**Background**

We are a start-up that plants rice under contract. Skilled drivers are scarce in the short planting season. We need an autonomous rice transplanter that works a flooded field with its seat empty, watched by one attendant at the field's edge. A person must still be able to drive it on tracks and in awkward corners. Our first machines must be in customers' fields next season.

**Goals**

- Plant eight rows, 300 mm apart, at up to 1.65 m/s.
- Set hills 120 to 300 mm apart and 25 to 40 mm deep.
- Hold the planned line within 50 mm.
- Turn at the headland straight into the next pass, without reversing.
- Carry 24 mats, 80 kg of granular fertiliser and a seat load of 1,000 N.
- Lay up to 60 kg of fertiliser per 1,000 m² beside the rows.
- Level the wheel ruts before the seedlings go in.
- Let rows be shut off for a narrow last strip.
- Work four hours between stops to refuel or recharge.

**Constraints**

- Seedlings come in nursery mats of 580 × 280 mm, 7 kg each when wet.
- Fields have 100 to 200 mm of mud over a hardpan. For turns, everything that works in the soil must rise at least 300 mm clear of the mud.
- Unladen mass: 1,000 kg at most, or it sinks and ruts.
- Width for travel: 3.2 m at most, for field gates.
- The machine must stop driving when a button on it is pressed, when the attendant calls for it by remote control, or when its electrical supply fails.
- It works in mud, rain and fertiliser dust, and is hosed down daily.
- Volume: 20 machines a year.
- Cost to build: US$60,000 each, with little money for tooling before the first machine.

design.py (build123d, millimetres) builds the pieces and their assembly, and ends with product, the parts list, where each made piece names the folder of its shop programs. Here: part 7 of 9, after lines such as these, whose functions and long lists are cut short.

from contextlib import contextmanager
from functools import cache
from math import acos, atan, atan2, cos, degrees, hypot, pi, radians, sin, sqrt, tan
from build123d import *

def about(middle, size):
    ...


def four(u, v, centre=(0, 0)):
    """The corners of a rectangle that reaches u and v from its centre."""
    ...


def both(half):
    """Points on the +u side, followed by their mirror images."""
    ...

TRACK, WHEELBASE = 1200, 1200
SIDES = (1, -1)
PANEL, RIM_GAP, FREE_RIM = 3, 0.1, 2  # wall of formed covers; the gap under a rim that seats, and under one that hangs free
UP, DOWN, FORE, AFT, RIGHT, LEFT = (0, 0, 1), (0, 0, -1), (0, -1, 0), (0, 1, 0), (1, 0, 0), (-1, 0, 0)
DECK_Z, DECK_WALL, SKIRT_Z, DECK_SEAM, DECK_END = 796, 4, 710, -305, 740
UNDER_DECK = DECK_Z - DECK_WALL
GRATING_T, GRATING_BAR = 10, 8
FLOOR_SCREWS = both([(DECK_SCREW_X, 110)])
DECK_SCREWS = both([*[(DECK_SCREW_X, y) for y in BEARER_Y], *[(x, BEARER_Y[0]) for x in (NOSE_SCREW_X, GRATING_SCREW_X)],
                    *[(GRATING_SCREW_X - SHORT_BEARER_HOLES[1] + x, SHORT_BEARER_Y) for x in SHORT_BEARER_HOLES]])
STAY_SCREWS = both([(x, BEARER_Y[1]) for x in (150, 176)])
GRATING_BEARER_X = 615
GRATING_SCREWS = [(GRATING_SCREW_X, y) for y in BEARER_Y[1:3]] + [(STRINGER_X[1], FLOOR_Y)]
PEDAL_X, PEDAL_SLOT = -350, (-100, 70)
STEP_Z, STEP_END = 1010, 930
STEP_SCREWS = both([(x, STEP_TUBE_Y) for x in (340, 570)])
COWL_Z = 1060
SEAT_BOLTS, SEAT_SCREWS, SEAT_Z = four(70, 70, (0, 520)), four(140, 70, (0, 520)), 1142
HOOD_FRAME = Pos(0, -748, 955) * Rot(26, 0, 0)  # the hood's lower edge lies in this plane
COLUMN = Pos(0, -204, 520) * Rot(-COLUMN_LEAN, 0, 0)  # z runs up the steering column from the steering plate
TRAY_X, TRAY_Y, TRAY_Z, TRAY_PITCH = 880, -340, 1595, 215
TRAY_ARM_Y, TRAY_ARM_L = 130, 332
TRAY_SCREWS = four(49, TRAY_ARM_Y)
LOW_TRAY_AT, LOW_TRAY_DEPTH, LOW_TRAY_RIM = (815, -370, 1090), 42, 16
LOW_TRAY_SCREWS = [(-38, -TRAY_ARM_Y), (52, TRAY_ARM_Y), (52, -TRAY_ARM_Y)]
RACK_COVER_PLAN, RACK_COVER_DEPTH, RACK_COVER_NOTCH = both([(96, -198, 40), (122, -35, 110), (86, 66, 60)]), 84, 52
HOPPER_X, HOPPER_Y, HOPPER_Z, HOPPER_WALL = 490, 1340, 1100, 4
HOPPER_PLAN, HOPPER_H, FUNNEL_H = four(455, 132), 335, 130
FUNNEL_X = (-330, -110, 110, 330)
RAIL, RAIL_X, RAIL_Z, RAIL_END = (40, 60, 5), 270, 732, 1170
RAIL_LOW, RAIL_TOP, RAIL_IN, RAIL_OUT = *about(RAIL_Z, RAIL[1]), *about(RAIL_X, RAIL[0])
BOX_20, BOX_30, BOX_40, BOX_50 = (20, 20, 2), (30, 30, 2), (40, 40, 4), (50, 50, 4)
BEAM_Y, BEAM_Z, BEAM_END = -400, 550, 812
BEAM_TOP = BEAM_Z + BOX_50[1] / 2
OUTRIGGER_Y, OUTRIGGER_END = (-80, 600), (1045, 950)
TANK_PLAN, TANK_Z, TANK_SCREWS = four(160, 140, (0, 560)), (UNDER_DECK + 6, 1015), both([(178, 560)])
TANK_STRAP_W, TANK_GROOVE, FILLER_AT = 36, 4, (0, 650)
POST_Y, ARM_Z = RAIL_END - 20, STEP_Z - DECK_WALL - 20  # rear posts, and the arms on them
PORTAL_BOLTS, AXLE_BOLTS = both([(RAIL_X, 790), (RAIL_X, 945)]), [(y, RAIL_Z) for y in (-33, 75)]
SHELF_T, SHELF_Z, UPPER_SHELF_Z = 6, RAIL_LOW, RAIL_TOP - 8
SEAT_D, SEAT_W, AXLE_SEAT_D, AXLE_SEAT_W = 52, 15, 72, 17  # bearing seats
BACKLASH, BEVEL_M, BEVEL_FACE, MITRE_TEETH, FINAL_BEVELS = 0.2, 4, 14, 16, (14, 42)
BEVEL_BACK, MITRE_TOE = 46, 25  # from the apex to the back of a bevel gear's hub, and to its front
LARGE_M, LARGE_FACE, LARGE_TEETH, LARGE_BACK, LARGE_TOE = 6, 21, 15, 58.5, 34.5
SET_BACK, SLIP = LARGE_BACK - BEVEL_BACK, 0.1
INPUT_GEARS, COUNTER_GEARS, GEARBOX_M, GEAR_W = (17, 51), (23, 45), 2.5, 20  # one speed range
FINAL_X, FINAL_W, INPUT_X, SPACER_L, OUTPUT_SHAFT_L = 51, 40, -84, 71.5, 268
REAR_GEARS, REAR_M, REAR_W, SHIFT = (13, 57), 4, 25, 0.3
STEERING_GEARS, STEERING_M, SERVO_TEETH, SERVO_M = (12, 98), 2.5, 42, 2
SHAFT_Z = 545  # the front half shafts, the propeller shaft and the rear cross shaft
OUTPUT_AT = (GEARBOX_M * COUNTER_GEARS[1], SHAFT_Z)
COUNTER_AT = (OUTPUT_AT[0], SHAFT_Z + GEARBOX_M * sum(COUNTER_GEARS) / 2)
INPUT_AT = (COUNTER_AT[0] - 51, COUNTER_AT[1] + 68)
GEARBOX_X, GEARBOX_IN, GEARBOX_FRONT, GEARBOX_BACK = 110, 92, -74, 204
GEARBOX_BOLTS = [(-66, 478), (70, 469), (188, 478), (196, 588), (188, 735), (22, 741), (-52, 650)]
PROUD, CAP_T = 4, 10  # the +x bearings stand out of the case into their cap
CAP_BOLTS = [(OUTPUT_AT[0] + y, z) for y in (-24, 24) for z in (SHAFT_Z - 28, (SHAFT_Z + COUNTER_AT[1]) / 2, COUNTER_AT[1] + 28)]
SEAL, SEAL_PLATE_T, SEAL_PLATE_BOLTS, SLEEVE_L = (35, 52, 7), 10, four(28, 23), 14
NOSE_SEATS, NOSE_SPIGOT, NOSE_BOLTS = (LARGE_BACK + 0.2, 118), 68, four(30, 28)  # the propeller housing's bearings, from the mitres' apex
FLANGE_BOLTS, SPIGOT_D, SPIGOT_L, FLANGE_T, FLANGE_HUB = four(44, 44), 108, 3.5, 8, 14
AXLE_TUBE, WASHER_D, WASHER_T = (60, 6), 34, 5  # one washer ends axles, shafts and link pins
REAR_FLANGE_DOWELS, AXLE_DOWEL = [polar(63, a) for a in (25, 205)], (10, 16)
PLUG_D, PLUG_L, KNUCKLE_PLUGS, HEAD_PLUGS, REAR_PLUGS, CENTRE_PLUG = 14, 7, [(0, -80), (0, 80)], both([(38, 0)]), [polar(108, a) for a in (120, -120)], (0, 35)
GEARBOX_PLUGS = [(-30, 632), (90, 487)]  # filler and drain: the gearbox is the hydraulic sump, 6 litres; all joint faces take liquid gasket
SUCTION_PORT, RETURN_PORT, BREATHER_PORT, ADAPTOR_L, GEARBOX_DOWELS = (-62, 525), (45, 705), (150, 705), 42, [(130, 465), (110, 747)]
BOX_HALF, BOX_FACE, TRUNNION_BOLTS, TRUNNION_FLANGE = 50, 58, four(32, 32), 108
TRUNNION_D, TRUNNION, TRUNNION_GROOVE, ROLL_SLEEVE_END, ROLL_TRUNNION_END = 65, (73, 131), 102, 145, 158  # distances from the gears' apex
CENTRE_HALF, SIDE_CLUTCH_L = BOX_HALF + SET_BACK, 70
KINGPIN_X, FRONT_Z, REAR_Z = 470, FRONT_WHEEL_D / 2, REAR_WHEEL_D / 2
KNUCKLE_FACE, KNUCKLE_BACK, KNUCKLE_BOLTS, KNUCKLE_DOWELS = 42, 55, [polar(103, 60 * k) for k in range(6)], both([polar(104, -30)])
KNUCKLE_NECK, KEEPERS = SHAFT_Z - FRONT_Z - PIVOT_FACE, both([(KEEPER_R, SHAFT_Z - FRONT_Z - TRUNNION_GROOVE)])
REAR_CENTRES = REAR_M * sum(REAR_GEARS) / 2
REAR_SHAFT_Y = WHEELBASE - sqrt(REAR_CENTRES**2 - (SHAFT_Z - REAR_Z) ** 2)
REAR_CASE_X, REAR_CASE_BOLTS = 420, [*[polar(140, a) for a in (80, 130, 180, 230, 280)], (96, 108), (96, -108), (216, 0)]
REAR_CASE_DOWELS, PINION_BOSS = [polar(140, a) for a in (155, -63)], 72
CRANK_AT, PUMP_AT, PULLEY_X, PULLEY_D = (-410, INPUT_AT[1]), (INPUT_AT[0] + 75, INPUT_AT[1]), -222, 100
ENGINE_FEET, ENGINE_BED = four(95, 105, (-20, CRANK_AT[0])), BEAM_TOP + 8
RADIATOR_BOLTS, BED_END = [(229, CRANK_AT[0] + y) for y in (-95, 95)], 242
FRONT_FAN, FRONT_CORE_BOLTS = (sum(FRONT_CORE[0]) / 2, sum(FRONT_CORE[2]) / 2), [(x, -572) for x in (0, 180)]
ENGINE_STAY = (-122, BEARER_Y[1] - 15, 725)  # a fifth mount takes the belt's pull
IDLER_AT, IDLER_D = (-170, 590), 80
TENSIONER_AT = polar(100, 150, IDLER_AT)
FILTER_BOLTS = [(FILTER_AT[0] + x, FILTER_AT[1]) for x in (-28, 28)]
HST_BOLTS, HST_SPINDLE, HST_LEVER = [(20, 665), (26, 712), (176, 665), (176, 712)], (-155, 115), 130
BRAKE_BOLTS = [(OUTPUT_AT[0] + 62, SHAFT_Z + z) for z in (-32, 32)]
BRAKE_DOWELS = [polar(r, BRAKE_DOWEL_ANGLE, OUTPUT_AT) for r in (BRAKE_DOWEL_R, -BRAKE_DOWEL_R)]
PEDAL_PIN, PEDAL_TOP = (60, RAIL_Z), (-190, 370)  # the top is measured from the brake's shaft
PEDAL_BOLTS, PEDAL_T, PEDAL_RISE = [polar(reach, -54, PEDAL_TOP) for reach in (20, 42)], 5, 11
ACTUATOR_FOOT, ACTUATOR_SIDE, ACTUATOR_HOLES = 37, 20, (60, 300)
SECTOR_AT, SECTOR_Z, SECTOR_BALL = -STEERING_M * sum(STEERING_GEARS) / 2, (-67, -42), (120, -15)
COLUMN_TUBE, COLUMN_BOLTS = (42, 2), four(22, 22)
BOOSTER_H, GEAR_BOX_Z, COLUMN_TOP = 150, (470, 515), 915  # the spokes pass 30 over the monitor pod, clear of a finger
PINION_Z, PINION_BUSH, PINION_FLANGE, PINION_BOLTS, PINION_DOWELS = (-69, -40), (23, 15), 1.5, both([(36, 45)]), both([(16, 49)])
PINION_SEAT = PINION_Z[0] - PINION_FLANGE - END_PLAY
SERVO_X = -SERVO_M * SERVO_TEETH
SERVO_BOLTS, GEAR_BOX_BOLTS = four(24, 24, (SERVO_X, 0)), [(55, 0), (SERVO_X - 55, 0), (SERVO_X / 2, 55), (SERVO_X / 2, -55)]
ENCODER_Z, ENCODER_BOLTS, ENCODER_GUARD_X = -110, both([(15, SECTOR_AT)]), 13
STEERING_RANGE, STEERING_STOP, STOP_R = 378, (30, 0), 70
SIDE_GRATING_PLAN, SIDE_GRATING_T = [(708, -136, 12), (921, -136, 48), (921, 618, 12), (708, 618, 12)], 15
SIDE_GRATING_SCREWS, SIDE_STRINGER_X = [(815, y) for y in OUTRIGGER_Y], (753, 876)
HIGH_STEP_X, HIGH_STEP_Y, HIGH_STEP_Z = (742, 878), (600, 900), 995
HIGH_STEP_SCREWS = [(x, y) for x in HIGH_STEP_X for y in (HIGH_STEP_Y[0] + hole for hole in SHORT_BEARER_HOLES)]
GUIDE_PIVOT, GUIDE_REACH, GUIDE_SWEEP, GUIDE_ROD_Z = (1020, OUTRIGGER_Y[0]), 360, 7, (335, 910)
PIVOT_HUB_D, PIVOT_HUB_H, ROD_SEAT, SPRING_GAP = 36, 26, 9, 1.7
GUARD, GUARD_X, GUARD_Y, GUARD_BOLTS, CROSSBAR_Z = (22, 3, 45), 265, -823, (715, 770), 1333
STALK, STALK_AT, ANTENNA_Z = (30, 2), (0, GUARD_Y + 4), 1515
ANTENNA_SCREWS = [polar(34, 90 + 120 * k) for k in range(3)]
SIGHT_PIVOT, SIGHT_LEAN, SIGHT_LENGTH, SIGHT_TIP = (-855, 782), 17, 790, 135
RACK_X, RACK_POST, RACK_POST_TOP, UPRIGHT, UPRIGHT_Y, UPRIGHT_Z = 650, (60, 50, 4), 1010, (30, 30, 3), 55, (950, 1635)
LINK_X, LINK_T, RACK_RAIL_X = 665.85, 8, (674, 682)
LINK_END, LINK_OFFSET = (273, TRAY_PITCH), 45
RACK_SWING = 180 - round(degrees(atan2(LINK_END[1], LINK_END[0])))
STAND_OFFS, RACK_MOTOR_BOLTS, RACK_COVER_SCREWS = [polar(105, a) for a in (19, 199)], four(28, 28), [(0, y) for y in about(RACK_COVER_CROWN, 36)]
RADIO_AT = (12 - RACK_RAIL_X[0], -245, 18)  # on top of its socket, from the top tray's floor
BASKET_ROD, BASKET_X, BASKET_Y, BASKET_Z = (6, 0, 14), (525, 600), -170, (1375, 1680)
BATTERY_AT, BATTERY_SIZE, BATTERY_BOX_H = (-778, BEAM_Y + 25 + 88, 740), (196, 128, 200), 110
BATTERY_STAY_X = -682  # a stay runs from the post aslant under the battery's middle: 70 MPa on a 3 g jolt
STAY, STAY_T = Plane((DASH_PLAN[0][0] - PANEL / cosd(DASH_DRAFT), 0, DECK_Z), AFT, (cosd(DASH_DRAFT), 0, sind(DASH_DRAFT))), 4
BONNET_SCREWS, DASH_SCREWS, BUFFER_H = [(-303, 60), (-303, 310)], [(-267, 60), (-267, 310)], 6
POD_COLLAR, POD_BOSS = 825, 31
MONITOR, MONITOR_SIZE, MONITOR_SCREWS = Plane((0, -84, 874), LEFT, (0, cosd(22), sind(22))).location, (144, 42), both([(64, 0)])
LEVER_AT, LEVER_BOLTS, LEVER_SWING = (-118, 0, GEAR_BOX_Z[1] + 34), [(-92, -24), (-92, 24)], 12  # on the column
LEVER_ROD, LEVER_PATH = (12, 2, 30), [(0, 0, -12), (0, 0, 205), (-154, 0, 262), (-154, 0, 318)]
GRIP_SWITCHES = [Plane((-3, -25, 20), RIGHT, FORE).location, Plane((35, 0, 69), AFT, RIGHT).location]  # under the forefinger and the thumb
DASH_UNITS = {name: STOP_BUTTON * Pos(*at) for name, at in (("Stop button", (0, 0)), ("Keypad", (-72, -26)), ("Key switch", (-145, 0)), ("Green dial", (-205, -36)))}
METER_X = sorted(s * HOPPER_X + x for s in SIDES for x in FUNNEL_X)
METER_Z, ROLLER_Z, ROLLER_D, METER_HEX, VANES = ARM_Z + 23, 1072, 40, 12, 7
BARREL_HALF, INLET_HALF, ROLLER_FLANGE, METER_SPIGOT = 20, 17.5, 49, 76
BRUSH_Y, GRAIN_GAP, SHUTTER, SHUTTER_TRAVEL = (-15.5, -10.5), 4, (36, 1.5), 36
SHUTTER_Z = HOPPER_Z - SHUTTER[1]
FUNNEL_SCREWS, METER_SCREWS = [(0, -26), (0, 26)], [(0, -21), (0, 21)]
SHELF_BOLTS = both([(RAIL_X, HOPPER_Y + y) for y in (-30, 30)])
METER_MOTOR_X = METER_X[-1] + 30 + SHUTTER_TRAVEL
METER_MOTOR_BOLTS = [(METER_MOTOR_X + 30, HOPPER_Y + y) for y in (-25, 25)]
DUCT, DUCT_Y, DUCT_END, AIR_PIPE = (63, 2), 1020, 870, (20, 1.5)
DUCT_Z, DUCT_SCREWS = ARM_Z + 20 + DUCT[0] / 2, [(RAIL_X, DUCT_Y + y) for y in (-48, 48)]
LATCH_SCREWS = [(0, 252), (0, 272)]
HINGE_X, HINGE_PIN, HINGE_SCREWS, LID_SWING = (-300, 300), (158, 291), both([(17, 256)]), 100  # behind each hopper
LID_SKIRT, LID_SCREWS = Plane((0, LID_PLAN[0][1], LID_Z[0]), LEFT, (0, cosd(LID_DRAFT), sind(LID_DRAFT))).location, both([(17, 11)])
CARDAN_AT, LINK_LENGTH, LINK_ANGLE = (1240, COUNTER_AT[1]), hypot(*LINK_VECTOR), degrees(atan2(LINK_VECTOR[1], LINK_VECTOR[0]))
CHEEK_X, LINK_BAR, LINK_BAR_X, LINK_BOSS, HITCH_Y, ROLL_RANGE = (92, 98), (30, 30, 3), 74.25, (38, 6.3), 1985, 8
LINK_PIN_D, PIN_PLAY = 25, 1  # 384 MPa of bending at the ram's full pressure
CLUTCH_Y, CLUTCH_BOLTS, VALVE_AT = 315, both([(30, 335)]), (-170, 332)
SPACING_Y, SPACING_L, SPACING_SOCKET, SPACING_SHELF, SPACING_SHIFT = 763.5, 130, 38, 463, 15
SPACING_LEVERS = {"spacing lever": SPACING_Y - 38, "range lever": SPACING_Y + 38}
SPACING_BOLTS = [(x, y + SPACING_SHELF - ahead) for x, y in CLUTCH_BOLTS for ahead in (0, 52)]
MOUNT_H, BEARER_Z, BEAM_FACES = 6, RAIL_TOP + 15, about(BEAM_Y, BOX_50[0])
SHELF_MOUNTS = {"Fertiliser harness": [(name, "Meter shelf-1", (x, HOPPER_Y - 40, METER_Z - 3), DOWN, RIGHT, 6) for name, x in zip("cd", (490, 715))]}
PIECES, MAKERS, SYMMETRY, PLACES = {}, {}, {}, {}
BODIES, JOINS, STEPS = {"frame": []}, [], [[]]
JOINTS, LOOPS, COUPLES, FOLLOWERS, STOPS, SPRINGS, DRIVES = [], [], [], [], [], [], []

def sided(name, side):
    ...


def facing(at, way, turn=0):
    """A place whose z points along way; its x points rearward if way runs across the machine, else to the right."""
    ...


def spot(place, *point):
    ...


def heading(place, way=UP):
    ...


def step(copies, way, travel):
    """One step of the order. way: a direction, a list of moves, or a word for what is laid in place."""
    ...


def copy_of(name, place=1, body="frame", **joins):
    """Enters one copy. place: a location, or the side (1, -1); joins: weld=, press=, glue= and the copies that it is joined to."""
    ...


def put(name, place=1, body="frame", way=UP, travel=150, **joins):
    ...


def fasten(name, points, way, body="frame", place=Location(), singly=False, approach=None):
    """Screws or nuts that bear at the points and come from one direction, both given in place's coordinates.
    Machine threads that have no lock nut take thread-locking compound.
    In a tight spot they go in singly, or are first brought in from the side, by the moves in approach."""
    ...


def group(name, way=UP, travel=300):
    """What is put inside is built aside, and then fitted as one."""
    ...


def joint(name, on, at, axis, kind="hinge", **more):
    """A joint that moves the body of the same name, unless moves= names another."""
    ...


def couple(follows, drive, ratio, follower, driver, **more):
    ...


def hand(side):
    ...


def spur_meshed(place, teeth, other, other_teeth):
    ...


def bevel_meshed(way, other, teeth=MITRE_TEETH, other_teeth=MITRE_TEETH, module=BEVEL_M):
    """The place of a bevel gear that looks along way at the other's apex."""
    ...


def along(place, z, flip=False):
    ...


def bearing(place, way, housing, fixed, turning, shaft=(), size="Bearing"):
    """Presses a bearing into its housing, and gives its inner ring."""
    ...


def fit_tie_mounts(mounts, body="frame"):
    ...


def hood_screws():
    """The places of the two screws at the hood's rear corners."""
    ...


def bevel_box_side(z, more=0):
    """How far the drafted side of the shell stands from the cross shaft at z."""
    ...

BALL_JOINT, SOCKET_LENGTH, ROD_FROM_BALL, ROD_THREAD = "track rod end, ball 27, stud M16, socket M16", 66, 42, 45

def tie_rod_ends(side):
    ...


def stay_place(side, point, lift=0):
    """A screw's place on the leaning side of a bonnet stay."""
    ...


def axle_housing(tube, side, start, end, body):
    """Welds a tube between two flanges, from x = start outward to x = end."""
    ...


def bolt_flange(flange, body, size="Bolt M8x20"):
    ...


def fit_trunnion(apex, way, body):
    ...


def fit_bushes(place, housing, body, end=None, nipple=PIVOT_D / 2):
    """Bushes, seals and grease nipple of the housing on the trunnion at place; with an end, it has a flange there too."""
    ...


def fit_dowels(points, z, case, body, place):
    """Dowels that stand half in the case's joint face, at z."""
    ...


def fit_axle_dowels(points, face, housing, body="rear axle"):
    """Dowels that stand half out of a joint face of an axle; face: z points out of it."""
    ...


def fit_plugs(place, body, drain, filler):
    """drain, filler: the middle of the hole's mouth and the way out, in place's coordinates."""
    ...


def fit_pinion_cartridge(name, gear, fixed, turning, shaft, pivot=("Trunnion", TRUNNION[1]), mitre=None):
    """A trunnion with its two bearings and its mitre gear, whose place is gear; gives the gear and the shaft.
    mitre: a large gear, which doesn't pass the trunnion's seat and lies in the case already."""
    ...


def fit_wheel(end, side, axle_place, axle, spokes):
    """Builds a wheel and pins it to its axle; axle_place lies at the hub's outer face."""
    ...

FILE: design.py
def fit_gearbox():
    """Builds gearbox and front axle; gives the place of the propeller shaft's gear, and what the two output shafts go into."""
    pto = facing((0, *COUNTER_AT), FORE)
    counter = bevel_meshed(RIGHT, pto)
    output = spur_meshed(facing((0, *OUTPUT_AT), RIGHT), COUNTER_GEARS[1], counter, COUNTER_GEARS[0])
    front = spur_meshed(facing((0, 0, SHAFT_Z), RIGHT), COUNTER_GEARS[1], output, COUNTER_GEARS[1])
    motor = spur_meshed(facing((0, *INPUT_AT), RIGHT), INPUT_GEARS[0], counter, INPUT_GEARS[1])
    for name, at in (("front shafts", (0, SHAFT_Z)), ("output shaft", OUTPUT_AT), ("counter shaft", COUNTER_AT), ("HST motor", INPUT_AT)):
        joint(name, "frame", (0, *at), RIGHT)
    joint("propeller shaft", "frame", (0, GEARBOX_BACK, SHAFT_Z), AFT)
    joint("take-off", "frame", (0, GEARBOX_BACK, COUNTER_AT[1]), AFT)
    case, propeller, ends = put("Gearbox case"), bevel_meshed(FORE, output, LARGE_TEETH, LARGE_TEETH, LARGE_M), {"propeller shaft": []}
    ends["take-off"] = [bearing(along(pto, OUTPUT_AT[0] - GEARBOX_BACK), AFT, case, "frame", "take-off")]
    with group("differential", LEFT, 250):
        cage = put("Differential", front, "front shafts")
        ring_gear = put("Ring gear", along(front, FINAL_X), "front shafts", RIGHT, press=cage)
    with group("output shaft", LEFT, 300):
        lower = put("Output shaft", along(output, GEARBOX_X + PROUD - 1, True), "output shaft")
        wheel = put("Output wheel", along(output, FINAL_X), "output shaft", RIGHT, press=lower)
        put("Long spacer", along(output, -LARGE_TOE), "output shaft", LEFT, 250)
    with group("counter shaft", LEFT, 300):
        upper = put("Counter shaft", along(counter, GEARBOX_X + PROUD - 1, True), "counter shaft")
        pinion = put("Counter pinion", along(counter, FINAL_X), "counter shaft", RIGHT, press=upper)
        put("Long spacer", along(counter, -MITRE_TOE), "counter shaft", LEFT, 250)
    shafts = (("output shaft", output, lower, "propeller shaft", propeller), ("counter shaft", counter, upper, "take-off", pto))
    for (body, place, shaft, driven, gear), mitre in zip(shafts, ("Large mitre gear", "Mitre gear")):
        bearing(along(place, GEARBOX_X + PROUD - SEAT_W), RIGHT, case, "frame", body, shaft)
        ends[driven].append(put(mitre, gear, driven, LEFT, 250))
        couple(driven, body, 1, ends[driven][-1], put(mitre, place, body, LEFT, 250, press=shaft))
    put("Output spacer", along(output, -LARGE_BACK, True), "output shaft", LEFT)
    large = put("Input wheel", along(counter, INPUT_X), "counter shaft", LEFT, press=upper)
    fit_dowels([(y, -z) for y, z in GEARBOX_DOWELS], GEARBOX_IN, case, "frame", facing((0, 0, 0), LEFT))
    fasten("Hose adaptor", [(SUCTION_PORT[0], GEARBOX_BACK, SUCTION_PORT[1])], AFT)
    fasten("Hose union", [(GEARBOX_X, *RETURN_PORT)], RIGHT)
    fasten("Breather", [(GEARBOX_X, *BREATHER_PORT)], RIGHT)
    put("Bearing cap", way=RIGHT)
    fasten("Bolt M8x20", [(GEARBOX_X + CAP_T, *p) for p in CAP_BOLTS], RIGHT)
    fit_output_seals(propeller, pto, ends)
    with group("gearbox cover", LEFT, 150):
        cover = put("Gearbox cover")
        bearing(along(counter, -GEARBOX_IN - SEAT_W), RIGHT, cover, "frame", "counter shaft", upper)
    fasten("Bolt M6x30", [(-GEARBOX_X, *p) for p in GEARBOX_BOLTS], LEFT)
    fasten("Drain plug", [(-GEARBOX_X, *p) for p in GEARBOX_PLUGS], LEFT)
    bearing(along(output, -GEARBOX_X), LEFT, cover, "frame", "output shaft", lower)
    with group("HST", LEFT):
        joint("HST pump", "frame", (PULLEY_X, *PUMP_AT), RIGHT)
        joint("HST lever", "frame", (*HST_SPINDLE, 755), UP)
        parts = [copy_of("HST"), copy_of("HST motor shaft", motor, "HST motor"), copy_of("HST pump shaft", facing((0, *PUMP_AT), LEFT), "HST pump"), copy_of("HST spindle", 1, "HST lever")]
        step(parts, UP, 0)
        small = put("Input pinion", along(motor, INPUT_X), "HST motor", RIGHT, press=parts[1])
    for s in SIDES:
        fit_front_drive(s, front)
    fit_axle_dowels([(y, -z) for y, z in BRAKE_DOWELS], facing((-GEARBOX_X, 0, 0), LEFT), cover, "frame")
    step([copy_of("Brake"), copy_of("Brake hub", along(output, -156.5), "output shaft"), copy_of("Brake shaft", 1, joint("brake pedal", "frame", (PEDAL_X, *OUTPUT_AT), RIGHT, range=[0, 9]))], [(-50, 0, 0), (0, 300, 0)], 0)
    fasten("Bolt M8x25", [(-GEARBOX_X - 12, *p) for p in HST_BOLTS + BRAKE_BOLTS], LEFT, singly=True)
    couple("output shaft", "front shafts", -1, wheel, ring_gear)
    couple("counter shaft", "output shaft", -COUNTER_GEARS[1] / COUNTER_GEARS[0], pinion, wheel)
    couple("HST motor", "counter shaft", -INPUT_GEARS[1] / INPUT_GEARS[0], small, large)
    return propeller, ends


def fit_output_seals(propeller, pto, ends):
    """The propeller housing and the take-off's seal plate, on the gearbox's back."""
    face, nose, plate = GEARBOX_BACK - OUTPUT_AT[0], facing((0, *OUTPUT_AT), AFT), facing((0, GEARBOX_BACK, COUNTER_AT[1]), AFT)
    with group("propeller housing", AFT, 100):
        housing = put("Propeller housing", nose)
        ends["propeller shaft"] += [bearing(along(propeller, -z, True), way, housing, "frame", "propeller shaft") for z, way in zip(NOSE_SEATS, (FORE, AFT))]
        put("Shaft seal", along(nose, NOSE_SEATS[1] + SEAT_W + 2), way=AFT, travel=20, press=housing)
    fasten("Bolt M8x25", [(*p, face + FLANGE_T) for p in NOSE_BOLTS], UP, place=nose)
    with group("seal plate", AFT, 100):
        put("Shaft seal", along(plate, 2), way=AFT, travel=20, press=put("Seal plate", plate))
    fasten("Bolt M8x20", [(*p, SEAL_PLATE_T) for p in SEAL_PLATE_BOLTS], UP, place=plate)
    put("Seal sleeve", along(propeller, -NOSE_SEATS[1] - SEAT_W, True), "propeller shaft", AFT, 30, glue="Propeller shaft-1")
    put("Seal sleeve", along(pto, -face, True), "take-off", AFT, 30, glue="Planter input shaft-1")


def fit_front_drive(side, shafts):
    """One side of the front axle: housing, half shaft, kingpin head, knuckle and wheel."""
    name, out, inward, apex = hand(side), (side, 0, 0), (-side, 0, 0), (side * KINGPIN_X, 0, SHAFT_Z)
    half = along(shafts, side * KINGPIN_X, side < 0)
    with group(f"{name} front housing", out):
        flanges = axle_housing("Front axle tube", side, GEARBOX_X, KINGPIN_X - BOX_HALF, "frame")
        rings = [bearing(along(half, GEARBOX_X - SPIGOT_L - KINGPIN_X), inward, flanges[0], "frame", "front shafts"), bearing(along(half, SPIGOT_L - BOX_HALF - SEAT_W), out, flanges[1], "frame", "front shafts")]
        shaft = put("Front half shaft", along(half, -26, True), "front shafts", out, 450, press=rings)
        mitre = put("Mitre gear", half, "front shafts", out, press=shaft)
    head = facing(apex, inward, 90 * side)
    put("Kingpin head", head, way=out)
    fit_plugs(head, "frame", *[((*p, -46), DOWN) for p in HEAD_PLUGS])
    for flange in flanges:
        bolt_flange(flange, "frame")
    upright, spindle = bevel_meshed(UP, half), joint(f"{name} kingpin shaft", "frame", apex, UP)
    top, shaft = fit_pinion_cartridge(f"{name} kingpin", upright, "frame", spindle, "Kingpin shaft")
    foot = along(upright, FRONT_Z - SHAFT_Z, True)
    pinion = put("Bevel pinion", foot, spindle, DOWN, press=shaft)
    steered, hub = joint(f"{name} knuckle", "frame", (side * KINGPIN_X, 0, SHAFT_Z - TRUNNION_GROOVE), UP), facing(foot.position, out, 90 - 90 * side)
    wheel, gear = joint(f"{name} front wheel", steered, foot.position, RIGHT), bevel_meshed(inward, foot, *FINAL_BEVELS[::-1])
    with group(steered, DOWN, 150):
        case = put(f"{name.title()} knuckle", hub, steered)
        fit_bushes(facing(apex, DOWN, 90 * side), case, steered, nipple=KNUCKLE_BACK)
        step([copy_of("Ball socket", tie_rod_sockets(side)[1], f"{name} tie rod"), copy_of("Ball stud", Pos(tie_rod_ends(side)[1]), steered)], UP, 60)
    step([copy_of("Keeper pin", hub * Pos(*p, -40), steered, press=case) for p in KEEPERS], out, 90)
    fit_dowels(KNUCKLE_DOWELS, KNUCKLE_FACE, case, steered, hub)
    end = along(gear, KINGPIN_X - TRACK / 2 - 15, True)
    with group(f"{name} front hub", out):
        cover = put("Knuckle cover", along(hub, KNUCKLE_FACE), steered)
        outer = bearing(along(gear, -KNUCKLE_FACE - 22), out, cover, steered, wheel, size="Axle bearing")
        axle = put("Wheel axle", end, wheel, out, press=outer)
        crown = put("Bevel wheel", gear, wheel, inward, press=axle)
    fasten("Bolt M8x20", [(*p, KNUCKLE_FACE + 10) for p in KNUCKLE_BOLTS], UP, steered, hub)
    fit_plugs(hub, steered, *[((*p, KNUCKLE_FACE + 10), UP) for p in KNUCKLE_PLUGS])
    bearing(along(gear, KNUCKLE_BACK - AXLE_SEAT_W), inward, case, steered, wheel, axle, "Axle bearing")
    fit_wheel("Front", side, end, axle, 4)
    couple(spindle, "front shafts", -side, top, mitre)
    # Steering also rolls the wheel, by a third of the knuckle's angle; that share is left out of the ratio
    couple(wheel, spindle, -side * FINAL_BEVELS[0] / FINAL_BEVELS[1], crown, pinion)


def fit_rear_axle(propeller, front_end):
    """The rear axle rocks about the propeller shaft; each half shaft is driven through its side clutch."""
    apex = (0, REAR_SHAFT_Y, SHAFT_Z)
    body = joint("rear axle", "frame", apex, AFT, range=[-5, 5])
    cross = joint("rear cross shaft", body, apex, RIGHT)
    pinion = along(propeller, OUTPUT_AT[0] - REAR_SHAFT_Y, True)
    middle = bevel_meshed(LEFT, pinion, LARGE_TEETH, LARGE_TEETH, LARGE_M)
    centre_case = put("Rear centre case", facing(apex, RIGHT), body)
    fit_plugs(facing(apex, RIGHT), body, ((0, -bevel_box_side(0, SET_BACK), 0), FORE), ((0, bevel_box_side(CENTRE_PLUG[1], SET_BACK), CENTRE_PLUG[1]), AFT))
    fit_trunnion(apex, AFT, body)
    driver = put("Large mitre gear", pinion, "propeller shaft", [(0, 48, 0), (150, 0, 0)])
    _, shaft = fit_pinion_cartridge("rear input", pinion, body, "propeller shaft", "Propeller shaft", mitre=driver)
    JOINS.extend([shaft, other, "press"] for other in front_end)
    with group("rear cross shaft", RIGHT, 600):
        stub = put("Rear cross shaft", along(middle, -CENTRE_HALF - (SIDE_CLUTCH_L - 5) / 2), cross)
        # Rocking also turns the cross shaft, by the angle rocked; that share is left out of the ratio
        couple(cross, "propeller shaft", 1, put("Large mitre gear", middle, cross, RIGHT, press=stub), driver)
    for s in SIDES:
        name, out, inward, centre = hand(s), (s, 0, 0), (-s, 0, 0), (s * REAR_CASE_X, WHEELBASE, REAR_Z)
        rotor, start = copy_of("Side clutch rotor", along(middle, -s * (CENTRE_HALF - SPIGOT_L), s > 0), cross, press=stub), CENTRE_HALF + SIDE_CLUTCH_L
        fit_axle_dowels(REAR_FLANGE_DOWELS, along(facing(apex, out), CENTRE_HALF), centre_case)
        clutch = copy_of("Side clutch", along(facing(apex, out, 90 * s), CENTRE_HALF), body)
        step([clutch, rotor], out, 100)
        shaft = put("Rear half shaft", along(middle, -s * (REAR_CASE_X + PINION_BOSS), s < 0), cross, out, press=rotor)
        with group(f"{name} rear housing", out, 450):
            flanges = axle_housing("Rear axle tube", s, start, REAR_CASE_X, body)
            for flange, x, way in zip(flanges, (start - SPIGOT_L, REAR_CASE_X + SPIGOT_L - SEAT_W), (inward, out)):
                bearing(along(middle, -s * x, s > 0), way, flange, body, cross, shaft)
            fit_axle_dowels([(x, -y) for x, y in REAR_FLANGE_DOWELS], along(facing(apex, out), start, True), flanges[0])
        hub, wheel = facing(centre, out, s * degrees(atan2(SHAFT_Z - REAR_Z, REAR_SHAFT_Y - WHEELBASE))), joint(f"{name} rear wheel", body, centre, RIGHT)
        fit_axle_dowels([(REAR_CENTRES + x, -y) for x, y in REAR_FLANGE_DOWELS], hub, flanges[1])
        plate = put("Rear case plate", hub, body, out)
        for flange, size in zip(flanges, ("Bolt M12x100", "Bolt M12x30")):
            bolt_flange(flange, body, size)
        fit_dowels(REAR_CASE_DOWELS, 20, plate, body, hub)
        small = along(middle, -s * (REAR_CASE_X + 25), s > 0)
        large = spur_meshed(along(hub, 25), REAR_GEARS[1], small, REAR_GEARS[0])
        driver, end = put("Rear pinion", small, cross, out, press=shaft), along(large, TRACK / 2 + 20 - REAR_CASE_X - 25)
        axle = put("Wheel axle", end, wheel, out, press=bearing(along(large, -25), inward, plate, body, wheel, size="Axle bearing"))
        put("Axle collar", along(large, 0, True), wheel, out, 200)
        couple(wheel, cross, -REAR_GEARS[0] / REAR_GEARS[1], put("Rear gear", large, wheel, out, 200, press=axle), driver)
        put("Axle spacer", along(large, REAR_W), wheel, out, 200)
        case = put("Rear gear case", hub, body, out, 200)
        fasten("Bolt M8x20", [(*p, 30) for p in REAR_CASE_BOLTS], UP, body, hub)
        fit_plugs(hub, body, *[((*p, 62), UP) for p in REAR_PLUGS[::s]])
        bearing(along(small, PINION_BOSS - SEAT_W - 25), out, case, body, cross, shaft)
        bearing(along(large, 87 - AXLE_SEAT_W), out, case, body, wheel, axle, "Axle bearing")
        put("Axle collar", along(large, 87), wheel, out)
        fit_wheel("Rear", s, end, axle, 6)
        STOPS.append({"joint": body, "at": -5 * s, "between": [f"Rear axle tube-{1 + (s < 0)}", f"Beam hanger-{3 + (s < 0)}"]})


def fit_steering():
    up, down = heading(COLUMN), heading(COLUMN, DOWN)
    sector = COLUMN * Pos(0, SECTOR_AT, 0) * Rot(0, 0, 90)
    pinion = spur_meshed(COLUMN, STEERING_GEARS[0], sector, STEERING_GEARS[1])
    joint("steering", "frame", spot(COLUMN, 0, 0, BOOSTER_H), up, range=[-STEERING_RANGE, STEERING_RANGE])
    joint("pitman", "frame", sector.position, up)
    for z, way in ((-32, down), (2 - SEAT_W, [[15.5 * v for v in up], [130 * v for v in heading(COLUMN, AFT)], (0, 0, 400)])):
        bearing(along(sector, z), way, "Bearing sleeve-1", "frame", "pitman", size="Taper bearing")
    step([copy_of("Booster", COLUMN), copy_of("Booster rotor", pinion, "steering")], up, 400)
    fasten("Bolt M8x20", [(*p, -8) for p in four(23, 23)], DOWN, place=COLUMN)
    with group("sector", down, 120):
        shaft = put("Sector shaft", sector, "pitman")
        arm = put("Steering sector", sector, "pitman", up, press=shaft)
        step([copy_of("Pitman ear", along(sector, sum(SECTOR_Z) / 2, flip), "pitman", weld=arm) for flip in (False, True)], up, 40)
        put("Sector spacer", along(sector, SECTOR_Z[1]), "pitman", up)
    put("Axle washer", along(sector, 2), "pitman", up, 60)
    fasten("Bolt M10x20", [(0, 0, 2 + WASHER_T)], UP, "pitman", sector)
    couple("pitman", "steering", -STEERING_GEARS[0] / STEERING_GEARS[1], arm, put("Steering pinion", pinion, "steering", down, press="Booster rotor-1"))
    with group("pinion bracket", down, 100):
        bracket = put("Pinion bracket", COLUMN)
        put("Pinion bush", along(COLUMN, PINION_SEAT, True), way=up, travel=100, press=bracket)
        fit_dowels(PINION_DOWELS, -8, bracket, "frame", COLUMN)
    fasten("Bolt M12x30", [(*p, 0) for p in PINION_BOLTS], UP, place=COLUMN)
    step([copy_of("Steering encoder", COLUMN), copy_of("Encoder rotor", along(sector, SECTOR_Z[0] - 21.5), "pitman", press=shaft)], down, 100)
    put("Encoder guard", way=DOWN)
    fasten("Screw M4x8", [(*p, ENCODER_Z - 3) for p in ENCODER_BOLTS], DOWN, place=COLUMN)
    fasten("Screw M5x16", both([(ENCODER_GUARD_X, BEAM_Y - 28, BEAM_Z)]), FORE)

def fit_tie_rod(side):
    """Screwed into the joint on its knuckle; its inner stud goes up into the sector with the axle."""
    (inner, outer), rod = tie_rod_ends(side), f"{hand(side)} tie rod"
    sockets, way = tie_rod_sockets(side), (inner - outer).normalized()
    joint(rod, "pitman", inner, outer - inner, "ball")
    with group(rod, way, 30):
        put("Tie rod", sockets[0] * Pos(ROD_FROM_BALL, 0, 0), rod)
        for place in sockets:
            put("Nut M16", place * facing((SOCKET_LENGTH, 0, 0), RIGHT), rod, heading(place, LEFT), 40)
    step([copy_of("Ball socket", sockets[0], rod), copy_of("Ball stud", facing(inner, heading(COLUMN, DOWN)), "pitman")], way, 30)
    LOOPS.append({"between": [rod, f"{hand(side)} knuckle"], "at": list(outer), "axis": UP, "type": "ball"})


def tie_rod_sockets(side):
    inner, outer = tie_rod_ends(side)
    line = (outer - inner).normalized()
    return [Plane(at, way, Vector(top) - way * way.dot(Vector(top))).location for at, way, top in ((inner, line, heading(COLUMN, DOWN)), (outer, -line, UP))]


def fit_column():
    up, down, pinion = heading(COLUMN), heading(COLUMN, DOWN), PLACES["Steering pinion"][0]
    column_gear = along(pinion, GEAR_BOX_Z[0] + 25)
    servo_gear = spur_meshed(COLUMN * Pos(SERVO_X, 0, GEAR_BOX_Z[0] + 25), SERVO_TEETH, column_gear, SERVO_TEETH)
    joint("servo", "frame", servo_gear.position, up)
    with group("column", up, 400):
        tube = put("Lower column", COLUMN)
        for z, way in ((BOOSTER_H, down), (GEAR_BOX_Z[0] - 5, up)):
            put("Column flange", along(COLUMN, z), way=way, weld=tube)
        case = put("Servo gear box", COLUMN, way=up)
        fasten("Bolt M6x16", [(*p, GEAR_BOX_Z[0] - 5) for p in COLUMN_BOLTS], DOWN, place=COLUMN, singly=True)
        motor = [copy_of("Steering servo", COLUMN), copy_of("Servo shaft", servo_gear, "servo")]
        step(motor, down, 100)
        fasten("Bolt M6x30", [(*p, GEAR_BOX_Z[0] + 18) for p in SERVO_BOLTS], UP, place=COLUMN)
    fasten("Bolt M6x16", [(*p, BOOSTER_H + 5) for p in COLUMN_BOLTS], UP, place=COLUMN, singly=True)
    shaft = put("Steering shaft", pinion, "steering", up, 450, press=["Booster rotor-1", bearing(along(pinion, GEAR_BOX_Z[0] + 3), up, case, "frame", "steering")])
    driven = put("Column gear", column_gear, "steering", up, 500, press=shaft)
    couple("servo", "steering", -1, put("Servo gear", servo_gear, "servo", up, glue=motor[1]), driven)
    with group("upper column", up, 450):
        tube = put("Upper column", COLUMN, way=up, weld=put("Servo box lid", COLUMN))
    fasten("Bolt M6x16", [(*p, GEAR_BOX_Z[1] + 4) for p in GEAR_BOX_BOLTS], UP, place=COLUMN)
    DRIVES.append({"joint": "steering", "by": motor, "rated": 34, "peak": 68, "speed": 600})  # 1.27 N m through 30:1 at 90%


def fit_engine():
    for foot in ENGINE_FEET:
        put("Engine mount", Pos(*foot, ENGINE_BED), travel=60)
    motor = [copy_of("Engine"), copy_of("Flywheel", facing((0, *CRANK_AT), LEFT), joint("engine", "frame", (-148, *CRANK_AT), RIGHT))]
    with group("engine", UP, 700):
        step(motor, UP, 0)
        put("Radiator", way=RIGHT)
        put("Engine mount", along(facing(ENGINE_STAY, AFT), -25), way=AFT, travel=40)
    fasten("Bolt M8x20", [(0, 0, 8)], UP, place=facing(ENGINE_STAY, AFT))
    put("Tailpipe", way=FORE, travel=40, weld=motor[0])
    for feet, approach in ((ENGINE_FEET[:2], [(0, 85, 0), (0, 0, 700)]), (ENGINE_FEET[2:], None)):
        fasten("Bolt M8x20", [(*p, ENGINE_BED + 35) for p in feet], UP, approach=approach)
    fasten("Bolt M8x20", [(*p, ENGINE_BED + 6) for p in RADIATOR_BOLTS], UP)
    put("Front radiator", way=[(0, -60, 0), (0, 0, -300)])
    fasten("Bolt M8x20", [(*p, BEAM_TOP) for p in FRONT_CORE_BOLTS], DOWN)
    idler = copy_of("Belt idler", facing((0, *IDLER_AT), LEFT), joint("belt idler", "frame", (PULLEY_X, *IDLER_AT), RIGHT))
    step([copy_of("Tensioner"), idler], [(45, 0, 0), (0, 60, 0), (0, 0, 60), (0, 50, 0), (0, 0, 400)], 0)
    fasten("Bolt M10x20", [(-RAIL_OUT - 8, *TENSIONER_AT)], LEFT)
    belt = put("Drive belt", way="wound")
    COUPLES.extend({"follows": body, "drive": "engine", "between": [pulley, motor[1]], "belt": belt} for body, pulley in (("HST pump", "HST pump shaft-1"), ("belt idler", idler)))
    put("Oil filter", way=DOWN)
    fasten("Bolt M6x16", [(*p, SHELF_Z) for p in FILTER_BOLTS], UP)
    DRIVES.append({"joint": "engine", "by": motor, "rated": 44, "peak": 50, "speed": 21600})
    # The HST's motor gives 110 N m at 850 rpm; the gearbox makes that 640 N m at 145 rpm on the front shafts, 1.65 m/s on the ground
    DRIVES.append({"joint": "front shafts", "by": ["HST-1", "HST motor shaft-1"], "rated": 640, "peak": 900, "speed": 870, "brake": True})
    units = (("speed actuator", Plane((HST_SPINDLE[0], HST_SPINDLE[1] + HST_LEVER, SHELF_Z + ACTUATOR_FOOT), AFT, RIGHT), [-40, 40], UP),
             ("brake actuator", Plane((-RAIL_OUT - ACTUATOR_FOOT, *PEDAL_PIN), DOWN, AFT), [-30, 0], [(-20, 0, 0), (-30, 110, -20), (0, 0, -300)]))
    for name, seat, travel, way in units:
        place = seat.location
        parts = [copy_of("Actuator", place), copy_of("Actuator rod", place, joint(name, "frame", spot(place, 0, 0, 120), heading(place), "slide", range=travel))]
        step(parts, way, 100)
        fasten("Bolt M6x16", [(-ACTUATOR_SIDE, 5 - ACTUATOR_FOOT, z) for z in ACTUATOR_HOLES], AFT, place=place)
        DRIVES.append({"joint": name, "by": parts, "rated": 500, "peak": 750, "speed": 18})
    LOOPS.append({"between": ["HST lever", "speed actuator"], "at": list(units[0][1].origin), "axis": UP, "type": "slot", "along": AFT})
    FOLLOWERS.append({"joint": "brake pedal", "between": ["Pedal arm-1", "Actuator rod-2"], "toward": -1})
    put("HST lever", Pos(*HST_SPINDLE, 760), "HST lever", press="HST spindle-1")
    put("Pedal arm", facing((PEDAL_X - 5, *OUTPUT_AT), RIGHT), "brake pedal", [(-18, 0, 0), (0, 0, 500)], press="Brake shaft-1")
    with group("tank", [(0, -340, 0), (0, 0, 400)]):
        put("Filler cap", Pos(*FILLER_AT, TANK_Z[1]), weld=put("Fuel tank"))
        put("Tank strap", travel=250)
    fasten("Bolt M6x16", [(*p, TANK_Z[0] + 1.5) for p in TANK_SCREWS], UP, singly=True)


def weld_side_step(side, outriggers):
    put("Side rail", side, weld=outriggers)
    put("Grating bearer", side, weld=[put("Grating post", Pos(side * GRATING_BEARER_X, y, 0), weld=tube) for y, tube in zip(OUTRIGGER_Y, outriggers)])
    step([copy_of("Stringer", Pos(side * x, sum(OUTRIGGER_Y) / 2, RAIL_LOW), weld=outriggers) for x in SIDE_STRINGER_X], UP, 100)
    for x in HIGH_STEP_X:
        post = put("Short bearer", Pos(side * x, OUTRIGGER_Y[1] + 50, HIGH_STEP_Z - 30) * Rot(-90, 0, 0), weld=outriggers[1])
        put("Short bearer", Pos(side * x, HIGH_STEP_Y[0], HIGH_STEP_Z), weld=post)


def weld_rack_post(side, beam):
    out, inward, pivot = (side, 0, 0), (-side, 0, 0), Pos(0, TRAY_Y, TRAY_Z)
    post = put("Rack post", side, weld=beam)
    head = put("Rack head", side, way=inward, weld=post)
    uprights = [put("Rack upright", Pos(side * (RACK_X - 21), TRAY_Y + s * UPRIGHT_Y, 0), way=inward, weld=head) for s in SIDES]
    plate = put("Rack motor plate", pivot * sided("Rack motor plate", side), way=out, weld=uprights)
    for y, z in STAND_OFFS:
        put("Rack spacer", pivot * facing((side * RACK_X, y, z), out), way=out, weld=plate)
    for s in SIDES:
        put("Tray arm", Pos(side * (RACK_X - RACK_RAIL_X[1]), LOW_TRAY_AT[1] + s * TRAY_ARM_Y, LOW_TRAY_AT[2]) * sided("Tray arm", side), way=out, weld=head)
    frame = put(f"{hand(side).title()} basket", way=inward, weld=uprights)
    for z in (BASKET_Z[0] + 25, BASKET_Z[1] - 110):
        put("Basket rung", Pos(0, 0, z) * sided("Basket rung", side), way=AFT, weld=frame)
    if side < 0:
        arm = put("Post stay", Pos(BATTERY_STAY_X, BEAM_FACES[1], BATTERY_AT[2] - PANEL - 18) * Rot(0, 0, 45) * Pos(0, 100, 0) * Rot(0, 90, 0), way=[(0, 10, 0), (-300, 0, 0)], weld=post)
        put("Battery tray", Pos(BATTERY_AT), way=out, travel=250, weld=[post, arm])


def fit_rack(side):
    name, out, inward, pivot = f"{hand(side)} rack", (side, 0, 0), (-side, 0, 0), Pos(0, TRAY_Y, TRAY_Z)
    seat = Plane((side * (RACK_X - 6), TRAY_Y, TRAY_Z), (0, -side, 0), inward).location
    over_rim = [(0, 0, 55), (side * 400, 0, 0)]
    joint(name, "frame", seat.position, RIGHT, range=[0, RACK_SWING])
    motor = [copy_of("Rack motor", seat), copy_of("Rack motor shaft", seat, name)]
    step(motor, [(-side * 35, 0, 0), (0, 0, 300)], 0)
    fasten("Bolt M6x16", [(*p, -6) for p in RACK_MOTOR_BOLTS], DOWN, place=seat)
    put("Long rack link", pivot * sided("Long rack link", side), name, out, glue=motor[1])  # driven by the hexagon, and shut in between its shoulder and the middle rail
    DRIVES.append({"joint": name, "by": motor, "rated": 60, "peak": 120, "speed": 24, "brake": True})
    for level, body in ((0, "frame"), (1, f"{name} top"), (-1, f"{name} bottom")):
        floor = pivot * Pos(0, 0, level * TRAY_PITCH)
        if level:
            root, near, far = (spot(pivot, side * RACK_RAIL_X[0], level * y, level * z) for y, z in ((-LINK_END[0], -LINK_OFFSET), (0, TRAY_PITCH - LINK_OFFSET), LINK_END))
            link = joint(f"{body} link", "frame", root, RIGHT)
            joint(body, name, far, RIGHT)
            LOOPS.append({"between": [body, link], "at": list(near), "axis": RIGHT})
        rail = "Moving rail" if level else "Middle rail"
        with group(f"{name} rail {level + 2}", (0, -level, 0) if level else out, 650):
            plate = put(rail, floor * Rot(180 * (level < 0), 0, 0) * sided(rail, side), body)
            for s in SIDES:
                put("Tray arm", floor * Pos(0, s * TRAY_ARM_Y, 0) * sided("Tray arm", side), body, out, weld=plate)
            if level:
                put("Short rack link", Pos(0, *root[1:]) * Rot(90 - 90 * level, 0, 0) * sided("Short rack link", side), link, inward)
                fasten("Shoulder screw", [near], inward, body)
            if level > 0 > side:
                put("Rack spacer", floor * facing(RADIO_AT, DOWN), body, RIGHT, weld=plate)
                put("Radio link", floor * Pos(RADIO_AT), body, travel=30)
        if level:
            fasten("Shoulder screw", [far], inward, body)
            fasten("Shoulder screw", [root], inward)
        else:
            fasten("Bolt M10x20", [(side * RACK_RAIL_X[1], *p) for p in STAND_OFFS], out, place=pivot)
        tray = floor * Pos(side * TRAY_X, 0, 0)
        put("Rail tray", tray, body, out, 400)
        fasten("Tapping screw 16", [(*p, PANEL) for p in TRAY_SCREWS], UP, body, tray, approach=over_rim)
    tray = Pos(side * LOW_TRAY_AT[0], *LOW_TRAY_AT[1:]) * Rot(0, 0, 90 - 90 * side)
    put("Lower tray" if side > 0 else "Blue lower tray", tray, way=out, travel=400)
    fasten("Tapping screw 16", [(*p, PANEL) for p in LOW_TRAY_SCREWS], UP, place=tray, approach=over_rim)
    put("Rack cover", seat, way=[(-side * 30.5, 0, 0), (0, 0, 350)])
    fasten("Screw M5x16", [(*p, RACK_COVER_DEPTH) for p in RACK_COVER_SCREWS], UP, place=seat)


def fit_side_step(side):
    for name, screws, top in (("Side grating", SIDE_GRATING_SCREWS, RAIL_LOW + SIDE_GRATING_T), ("High grating", HIGH_STEP_SCREWS, HIGH_STEP_Z + SIDE_GRATING_T), ("Deck grating", GRATING_SCREWS, UNDER_DECK + GRATING_T)):
        put(name, side, way=[(0, 0, 260), (-side * 60, 0, 0), (0, 400, 0), (0, 0, 400)] if name == "Deck grating" else UP, travel=60)
        fasten("Bolt M6x30" if name == "Side grating" else "Tapping screw 25", [(side * x, y, top) for x, y in screws], UP)
    # Side guides and sight rod fold by hand on friction pivots; they are listed with the frame, as set for work
    pivot = Pos(side * GUIDE_PIVOT[0], GUIDE_PIVOT[1], RAIL_LOW) * Rot(0, 0, 90 - (90 + GUIDE_SWEEP) * side)
    with group(f"{hand(side)} side guide", (side, 0, 0), 100):
        arm = put("Guide arm", pivot * facing((0, 0, PIVOT_HUB_H / 2), RIGHT), way=heading(pivot, RIGHT), weld=put("Pivot hub", pivot))
        put("Guide rod", Pos(*spot(pivot, GUIDE_REACH, 0, 0)[:2], 0), travel=420, glue=arm)
    put("Disc spring", along(pivot, PIVOT_HUB_H), travel=20)
    fasten("Nut M10", [spot(pivot, 0, 0, -BOX_40[2])], DOWN, approach=[(side * 80, 0, 0)])
    fasten("Bolt M10x65", [(0, 0, PIVOT_HUB_H + SPRING_GAP)], UP, place=pivot)


def fit_front_guard():
    with group("front guard", FORE, 400):
        bar = put("Guard crossbar", facing((0, GUARD_Y - 20, CROSSBAR_Z), RIGHT), way=FORE, weld=put("Front guard"))
        top = Pos(*STALK_AT, ANTENNA_Z)
        put("Antenna plate", top, weld=put("Antenna stalk", Pos(*STALK_AT, 0), way=AFT, weld=bar))
    for s in SIDES:
        fasten("Bolt M6x30", [(s * (GUARD_X + GUARD[0] / 2), GUARD_Y, z) for z in GUARD_BOLTS], (s, 0, 0))
    put("Antenna", top)
    fasten("Screw M5x16", [(*p, -3) for p in ANTENNA_SCREWS], DOWN, place=top, singly=True)
    pivot = facing((-PIVOT_HUB_H / 2, *SIGHT_PIVOT), RIGHT, 90 + SIGHT_LEAN)
    rod = pivot * facing((0, 0, PIVOT_HUB_H / 2), RIGHT)
    with group("sight rod", FORE, 100):
        stem = put("Sight rod", rod, way=heading(rod), weld=put("Pivot hub", pivot))
        put("Sight tip", along(rod, SIGHT_LENGTH - SIGHT_TIP), way=heading(rod), glue=stem)
    put("Disc spring", along(pivot, 0, True), way=LEFT, travel=20)
    fasten("Bolt M10x65", [(0, 0, -SPRING_GAP)], DOWN, place=pivot)
    fasten("Nut M10", [(0, 0, PIVOT_HUB_H + 10)], UP, place=pivot)


def fit_bodywork():
    up = heading(COLUMN)
    put("Floor plate", way=[(0, 0, 400), (0, 1700, 0)])
    put("Front deck", way=[(0, 0, 100), (0, -700, 0)])
    put("Main deck", way=[(0, 0, 400), (0, 1700, 0)])
    fit_column()
    put("Left mat", glue=["Front deck-1", "Main deck-1"], travel=60)
    put("Right mat", glue=["Front deck-1", "Main deck-1"], travel=135)
    fasten("Tapping screw 16", [(*p, DECK_Z) for p in DECK_SCREWS], UP)
    fasten("Screw M5x16", [(*p, DECK_Z) for p in FLOOR_SCREWS], UP)
    arm = PLACES["Pedal arm"][0]
    put("Pedal pad", arm, "brake pedal", travel=100)
    fasten("Bolt M6x16", [(*p, -PEDAL_T) for p in PEDAL_BOLTS], DOWN, "brake pedal", arm)
    put("Seat cowl", travel=400)
    put("Seat bracket")
    fasten("Bolt M8x20", [(*p, COWL_Z + 4) for p in SEAT_BOLTS], UP)
    put("Rear step", travel=400)
    fasten("Tapping screw 16", [(*p, STEP_Z) for p in STEP_SCREWS], UP)
    put("Seat")
    fasten("Bolt M8x20", [(*p, SEAT_Z - 4) for p in SEAT_SCREWS], DOWN)
    stays = {s: put("Bonnet stay", s, way=(s, 0, 1), travel=60) for s in SIDES}
    fasten("Tapping screw 25", [(*p, DECK_Z + STAY_T) for p in STAY_SCREWS], UP)
    base = COLUMN * Pos(LEVER_AT)
    lever = joint("speed lever", "frame", base.position, RIGHT, range=[-LEVER_SWING, LEVER_SWING], holds_by=["Lever base-1", "Lever drum-1"])
    step([copy_of("Lever base", base), copy_of("Lever drum", base, lever)], up, 60)
    fasten("Bolt M6x16", [(*p, GEAR_BOX_Z[1] + 14) for p in LEVER_BOLTS], UP, place=COLUMN)
    with group("dash", up, 550):
        put("Dash cover")
        for name, place in DASH_UNITS.items():
            put(name, place, way=heading(place), travel=60)
            put("Button nut", along(place, -PANEL, True), way=heading(place, DOWN), travel=60)
    grip = base * Pos(LEVER_PATH[-1])
    handle = put("Lever grip", grip, lever, up, glue=put("Speed lever", base, lever, up, 200, glue="Lever drum-1"))
    for place in GRIP_SWITCHES:
        put("Grip switch", grip * place, lever, heading(grip * place), 30, glue=handle)
    with group("pod", up, 300):
        put("Monitor pod", COLUMN)
        put("Monitor", COLUMN * MONITOR, way=heading(COLUMN * MONITOR))
        fasten("Tapping screw 16", [(*p, 5) for p in MONITOR_SCREWS], UP, place=COLUMN * MONITOR)
    for s in SIDES:
        fasten("Tapping screw 16", [(s * POD_BOSS, 0, POD_COLLAR)], (s, 0, 0), place=COLUMN)
    put("Column bush", along(COLUMN, COLUMN_TOP, True), way=up, press="Upper column-1")
    put("Steering wheel", COLUMN, "steering", up)
    fasten("Bolt M8x20", [(0, 0, COLUMN_TOP + 46)], UP, "steering", COLUMN)
    for s in SIDES:
        step([copy_of("Bonnet buffer", stay_place(s, p), glue=stays[s]) for p in BONNET_SCREWS], (s, 0, 0), 30)
    with group("bonnet", UP, 550):
        bonnet = put("Bonnet")
        for s in SIDES:
            step([copy_of(f"{hand(s).title()} lens", HOOD_FRAME, glue=bonnet), copy_of(f"{hand(s).title()} reflector")], UP, 150)
        put("Hood", HOOD_FRAME, way=heading(HOOD_FRAME), travel=250, glue=bonnet)
        for place in hood_screws():
            fasten("Tapping screw 16", [(0, 0, 0)], UP, place=place)
    for s in SIDES:
        step([copy_of("Bonnet buffer", stay_place(s, p, BUFFER_H + PANEL)) for p in BONNET_SCREWS], (s, 0, 0), 30)
        screws = [copy_of("Tapping screw 16", stay_place(s, p, PANEL)) for p in DASH_SCREWS] + [copy_of("Tapping screw 25", stay_place(s, p, 2 * BUFFER_H + PANEL)) for p in BONNET_SCREWS]
        step(screws, heading(stay_place(s, (0, 0))), 35)


def fit_fertiliser():
    body = joint("meters", "frame", (METER_MOTOR_X, HOPPER_Y, ROLLER_Z), RIGHT)
    axis = facing((0, HOPPER_Y, ROLLER_Z), RIGHT)
    with group("meters"):
        put("Meter shelf")
        fit_tie_mounts(SHELF_MOUNTS)
        rollers, pipes = [], []
        for k, x in enumerate(METER_X, 1):
            case = put("Meter body", Pos(x, HOPPER_Y, 0), way=[(0, -23.5, 0.5), (0, 0, 150)])
            rollers.append(put("Meter roller", along(axis, x) * Rot(0, 0, 180 * k), body, RIGHT, 60))
            brush, gate = put("Meter brush", Pos(x, HOPPER_Y, 0), travel=30, glue=case), f"shutter {k}"
            shutter = put("Meter shutter", Pos(x, HOPPER_Y, 0), gate, travel=30)
            joint(gate, "frame", (x, HOPPER_Y, SHUTTER_Z), RIGHT, "slide", range=[0, SHUTTER_TRAVEL], holds_by=[brush, shutter])
            STOPS.extend({"joint": gate, "at": at, "between": [shutter, case]} for at in (0, SHUTTER_TRAVEL))
            pipes.append(put("Air pipe", facing((x, HOPPER_Y - 16, DUCT_Z), FORE), way=FORE, glue=case))
            put("Hose cuff", facing((x, HOPPER_Y + METER_SPIGOT, DUCT_Z), AFT), way=AFT, travel=40, clamp=case)
        fasten("Tapping screw 16", [(x, HOPPER_Y + y, METER_Z - 3) for x in METER_X for _, y in METER_SCREWS], DOWN)
        motor = [copy_of("Meter motor"), copy_of("Meter motor hub", along(axis, METER_MOTOR_X + 0.5), body)]
        step(motor, UP, 150)
        fasten("Bolt M6x16", [(*p, METER_Z - 3) for p in METER_MOTOR_BOLTS], DOWN)
        put("Meter shaft", along(axis, METER_X[0] - 30), body, LEFT, 1800, glue=rollers, press=motor[1])
    fasten("Bolt M8x70", [(*p, ARM_Z - 20) for p in SHELF_BOLTS], DOWN)
    fasten("Nut M8", [(*p, METER_Z) for p in SHELF_BOLTS], UP)
    duct = put("Air duct", Pos(0, DUCT_Y, DUCT_Z), way=[(0, -20, 0), (0, 0, 150)], glue=pipes)
    put("Duct cap", facing((DUCT_END, DUCT_Y, DUCT_Z), RIGHT), way=RIGHT, glue=duct)
    put("Blower", facing((-DUCT_END, DUCT_Y, DUCT_Z), LEFT, 180), way=LEFT, clamp=duct)
    for s in SIDES:
        put("Duct saddle", s)
        fasten("Screw M5x16", [(s * x, y, ARM_Z + 21.5) for x, y in DUCT_SCREWS], UP)
        place = Pos(s * HOPPER_X, HOPPER_Y, HOPPER_Z)
        hopper = put("Hopper", place)
        fasten("Tapping screw 16", [(x, y, HOPPER_WALL) for x in FUNNEL_X for _, y in FUNNEL_SCREWS], UP, place=place)
        fit_hopper_lid(f"{hand(s)} lid", hopper, place)
    DRIVES.append({"joint": body, "by": motor, "rated": 4, "peak": 10, "speed": 480})


def fit_hopper_lid(body, hopper, place):
    wall, hinges = HOPPER_PLAN[0][1], [place * Pos(x, 0, 0) for x in HINGE_X]
    front, back = [(x, -wall, z) for x, z in LATCH_SCREWS], [(x + u, wall, z) for x in HINGE_X for u, z in HINGE_SCREWS]
    for points, way in ((front, FORE), (back, AFT)):
        step([copy_of("Rivet nut", place * facing(p, way), stake=hopper) for p in points], way, 30)
    joint(body, "frame", spot(place, 0, *HINGE_PIN), LEFT, range=[0, LID_SWING], holds_by="hand")
    with group(body, [(0, 1.5, 0), (0, 0, 150)]):
        lid = put("Hopper lid", place, body)
        for hinge in hinges:
            leaves = [copy_of("Hinge leaf", hinge, body), copy_of("Hinge base", hinge)]
            step(leaves, AFT, 60)
            fasten("Screw M4x8", [(*p, -PANEL) for p in LID_SCREWS], DOWN, body, hinge * LID_SKIRT)
    fasten("Screw M5x16", [(x, y + 3, z) for x, y, z in back], AFT, place=place)
    put("Lid latch", place, way=FORE, travel=40)
    fasten("Screw M5x16", [(x, y - 3, z) for x, y, z in front], FORE, place=place)
    STOPS.extend([{"joint": body, "at": 0, "between": [lid, hopper]}, {"joint": body, "at": LID_SWING, "between": leaves}])


def fit_take_off(ends):
    """The planting clutch, the portal, the shaft between them and the cardan shaft."""
    axis = facing((0, 0, CARDAN_AT[1]), AFT)
    stub = put("Planter input shaft", along(axis, COUNTER_AT[0] + 26), "take-off", AFT, press=ends)
    rotor = copy_of("Clutch rotor", along(axis, CLUTCH_Y - 45), "take-off", press=stub)
    step([copy_of("Planting clutch"), rotor], [(0, 120, 0), (100, 0, 0), (0, 0, -300)], 0)
    fasten("Bolt M6x16", [(*p, SHELF_Z) for p in CLUTCH_BOLTS], UP)
    shaft = put("Take-off shaft", along(axis, CLUTCH_Y + 5), "take-off", AFT, 950, press=rotor)
    hubs = [copy_of("Spacing hub", along(axis, y, flip), "take-off", press=[] if flip else shaft) for flip, y in enumerate(about(SPACING_Y, SPACING_L))]
    parts = [copy_of("Spacing gearbox")]
    for lever, y in SPACING_LEVERS.items():
        parts.append(copy_of("Spacing lever", Pos(0, y, 0), lever))
        joint(lever, "frame", (40, y, CARDAN_AT[1]), RIGHT, range=[-SPACING_SHIFT, SPACING_SHIFT], holds_by=[parts[0], parts[-1]])
    step(parts + hubs, [(0, 45, 0), (170, 0, 0), (0, -200, 0), (0, 0, -300)], 0)
    fasten("Bolt M6x16", [(*p, SHELF_Z) for p in SPACING_BOLTS], UP)
    with group("portal", AFT):
        plate = put("Portal plate")
        step([copy_of("Portal beam", Pos(0, 0, z), weld=plate) for _, z in PORTAL_BOLTS[:2]], FORE, 50)
        pivot = facing((0, REAR_SHAFT_Y + SET_BACK, SHAFT_Z), AFT)
        housing = put("Pivot sleeve", pivot, way=AFT, weld=plate)
        sleeve = put("Bearing sleeve", along(axis, RAIL_END - 13), way=AFT, weld=plate)
        for s in SIDES:
            put("Portal cheek", s, way=AFT, weld=plate)
        fit_bushes(pivot, housing, "frame")
        bearing(along(axis, RAIL_END + 21 - SEAT_W), AFT, sleeve, "frame", "take-off", size="Slip bearing")
    fasten("Bolt M10x65", [(x, RAIL_END + 8, z) for x, z in PORTAL_BOLTS], AFT)
    fasten("Nut M10", [(x, POST_Y - 20, z) for x, z in PORTAL_BOLTS], FORE)
    fit_cardan(put("Take-off shaft", along(axis, 2 * SPACING_Y - CLUTCH_Y - 5, True), "take-off", AFT, 450, press=hubs[1]))


def fit_link_pin(at, body):
    place = facing((0, *at), LEFT)
    put("Link pin", place, body, [(210, 0, 0)] + [(0, -300, -100)] * (body == "hitch"))
    put("Axle washer", along(place, CHEEK_X[1] + PIN_PLAY), body, LEFT, 20)
    fasten("Bolt M10x20", [(0, 0, CHEEK_X[1] + PIN_PLAY + WASHER_T)], UP, body, place)
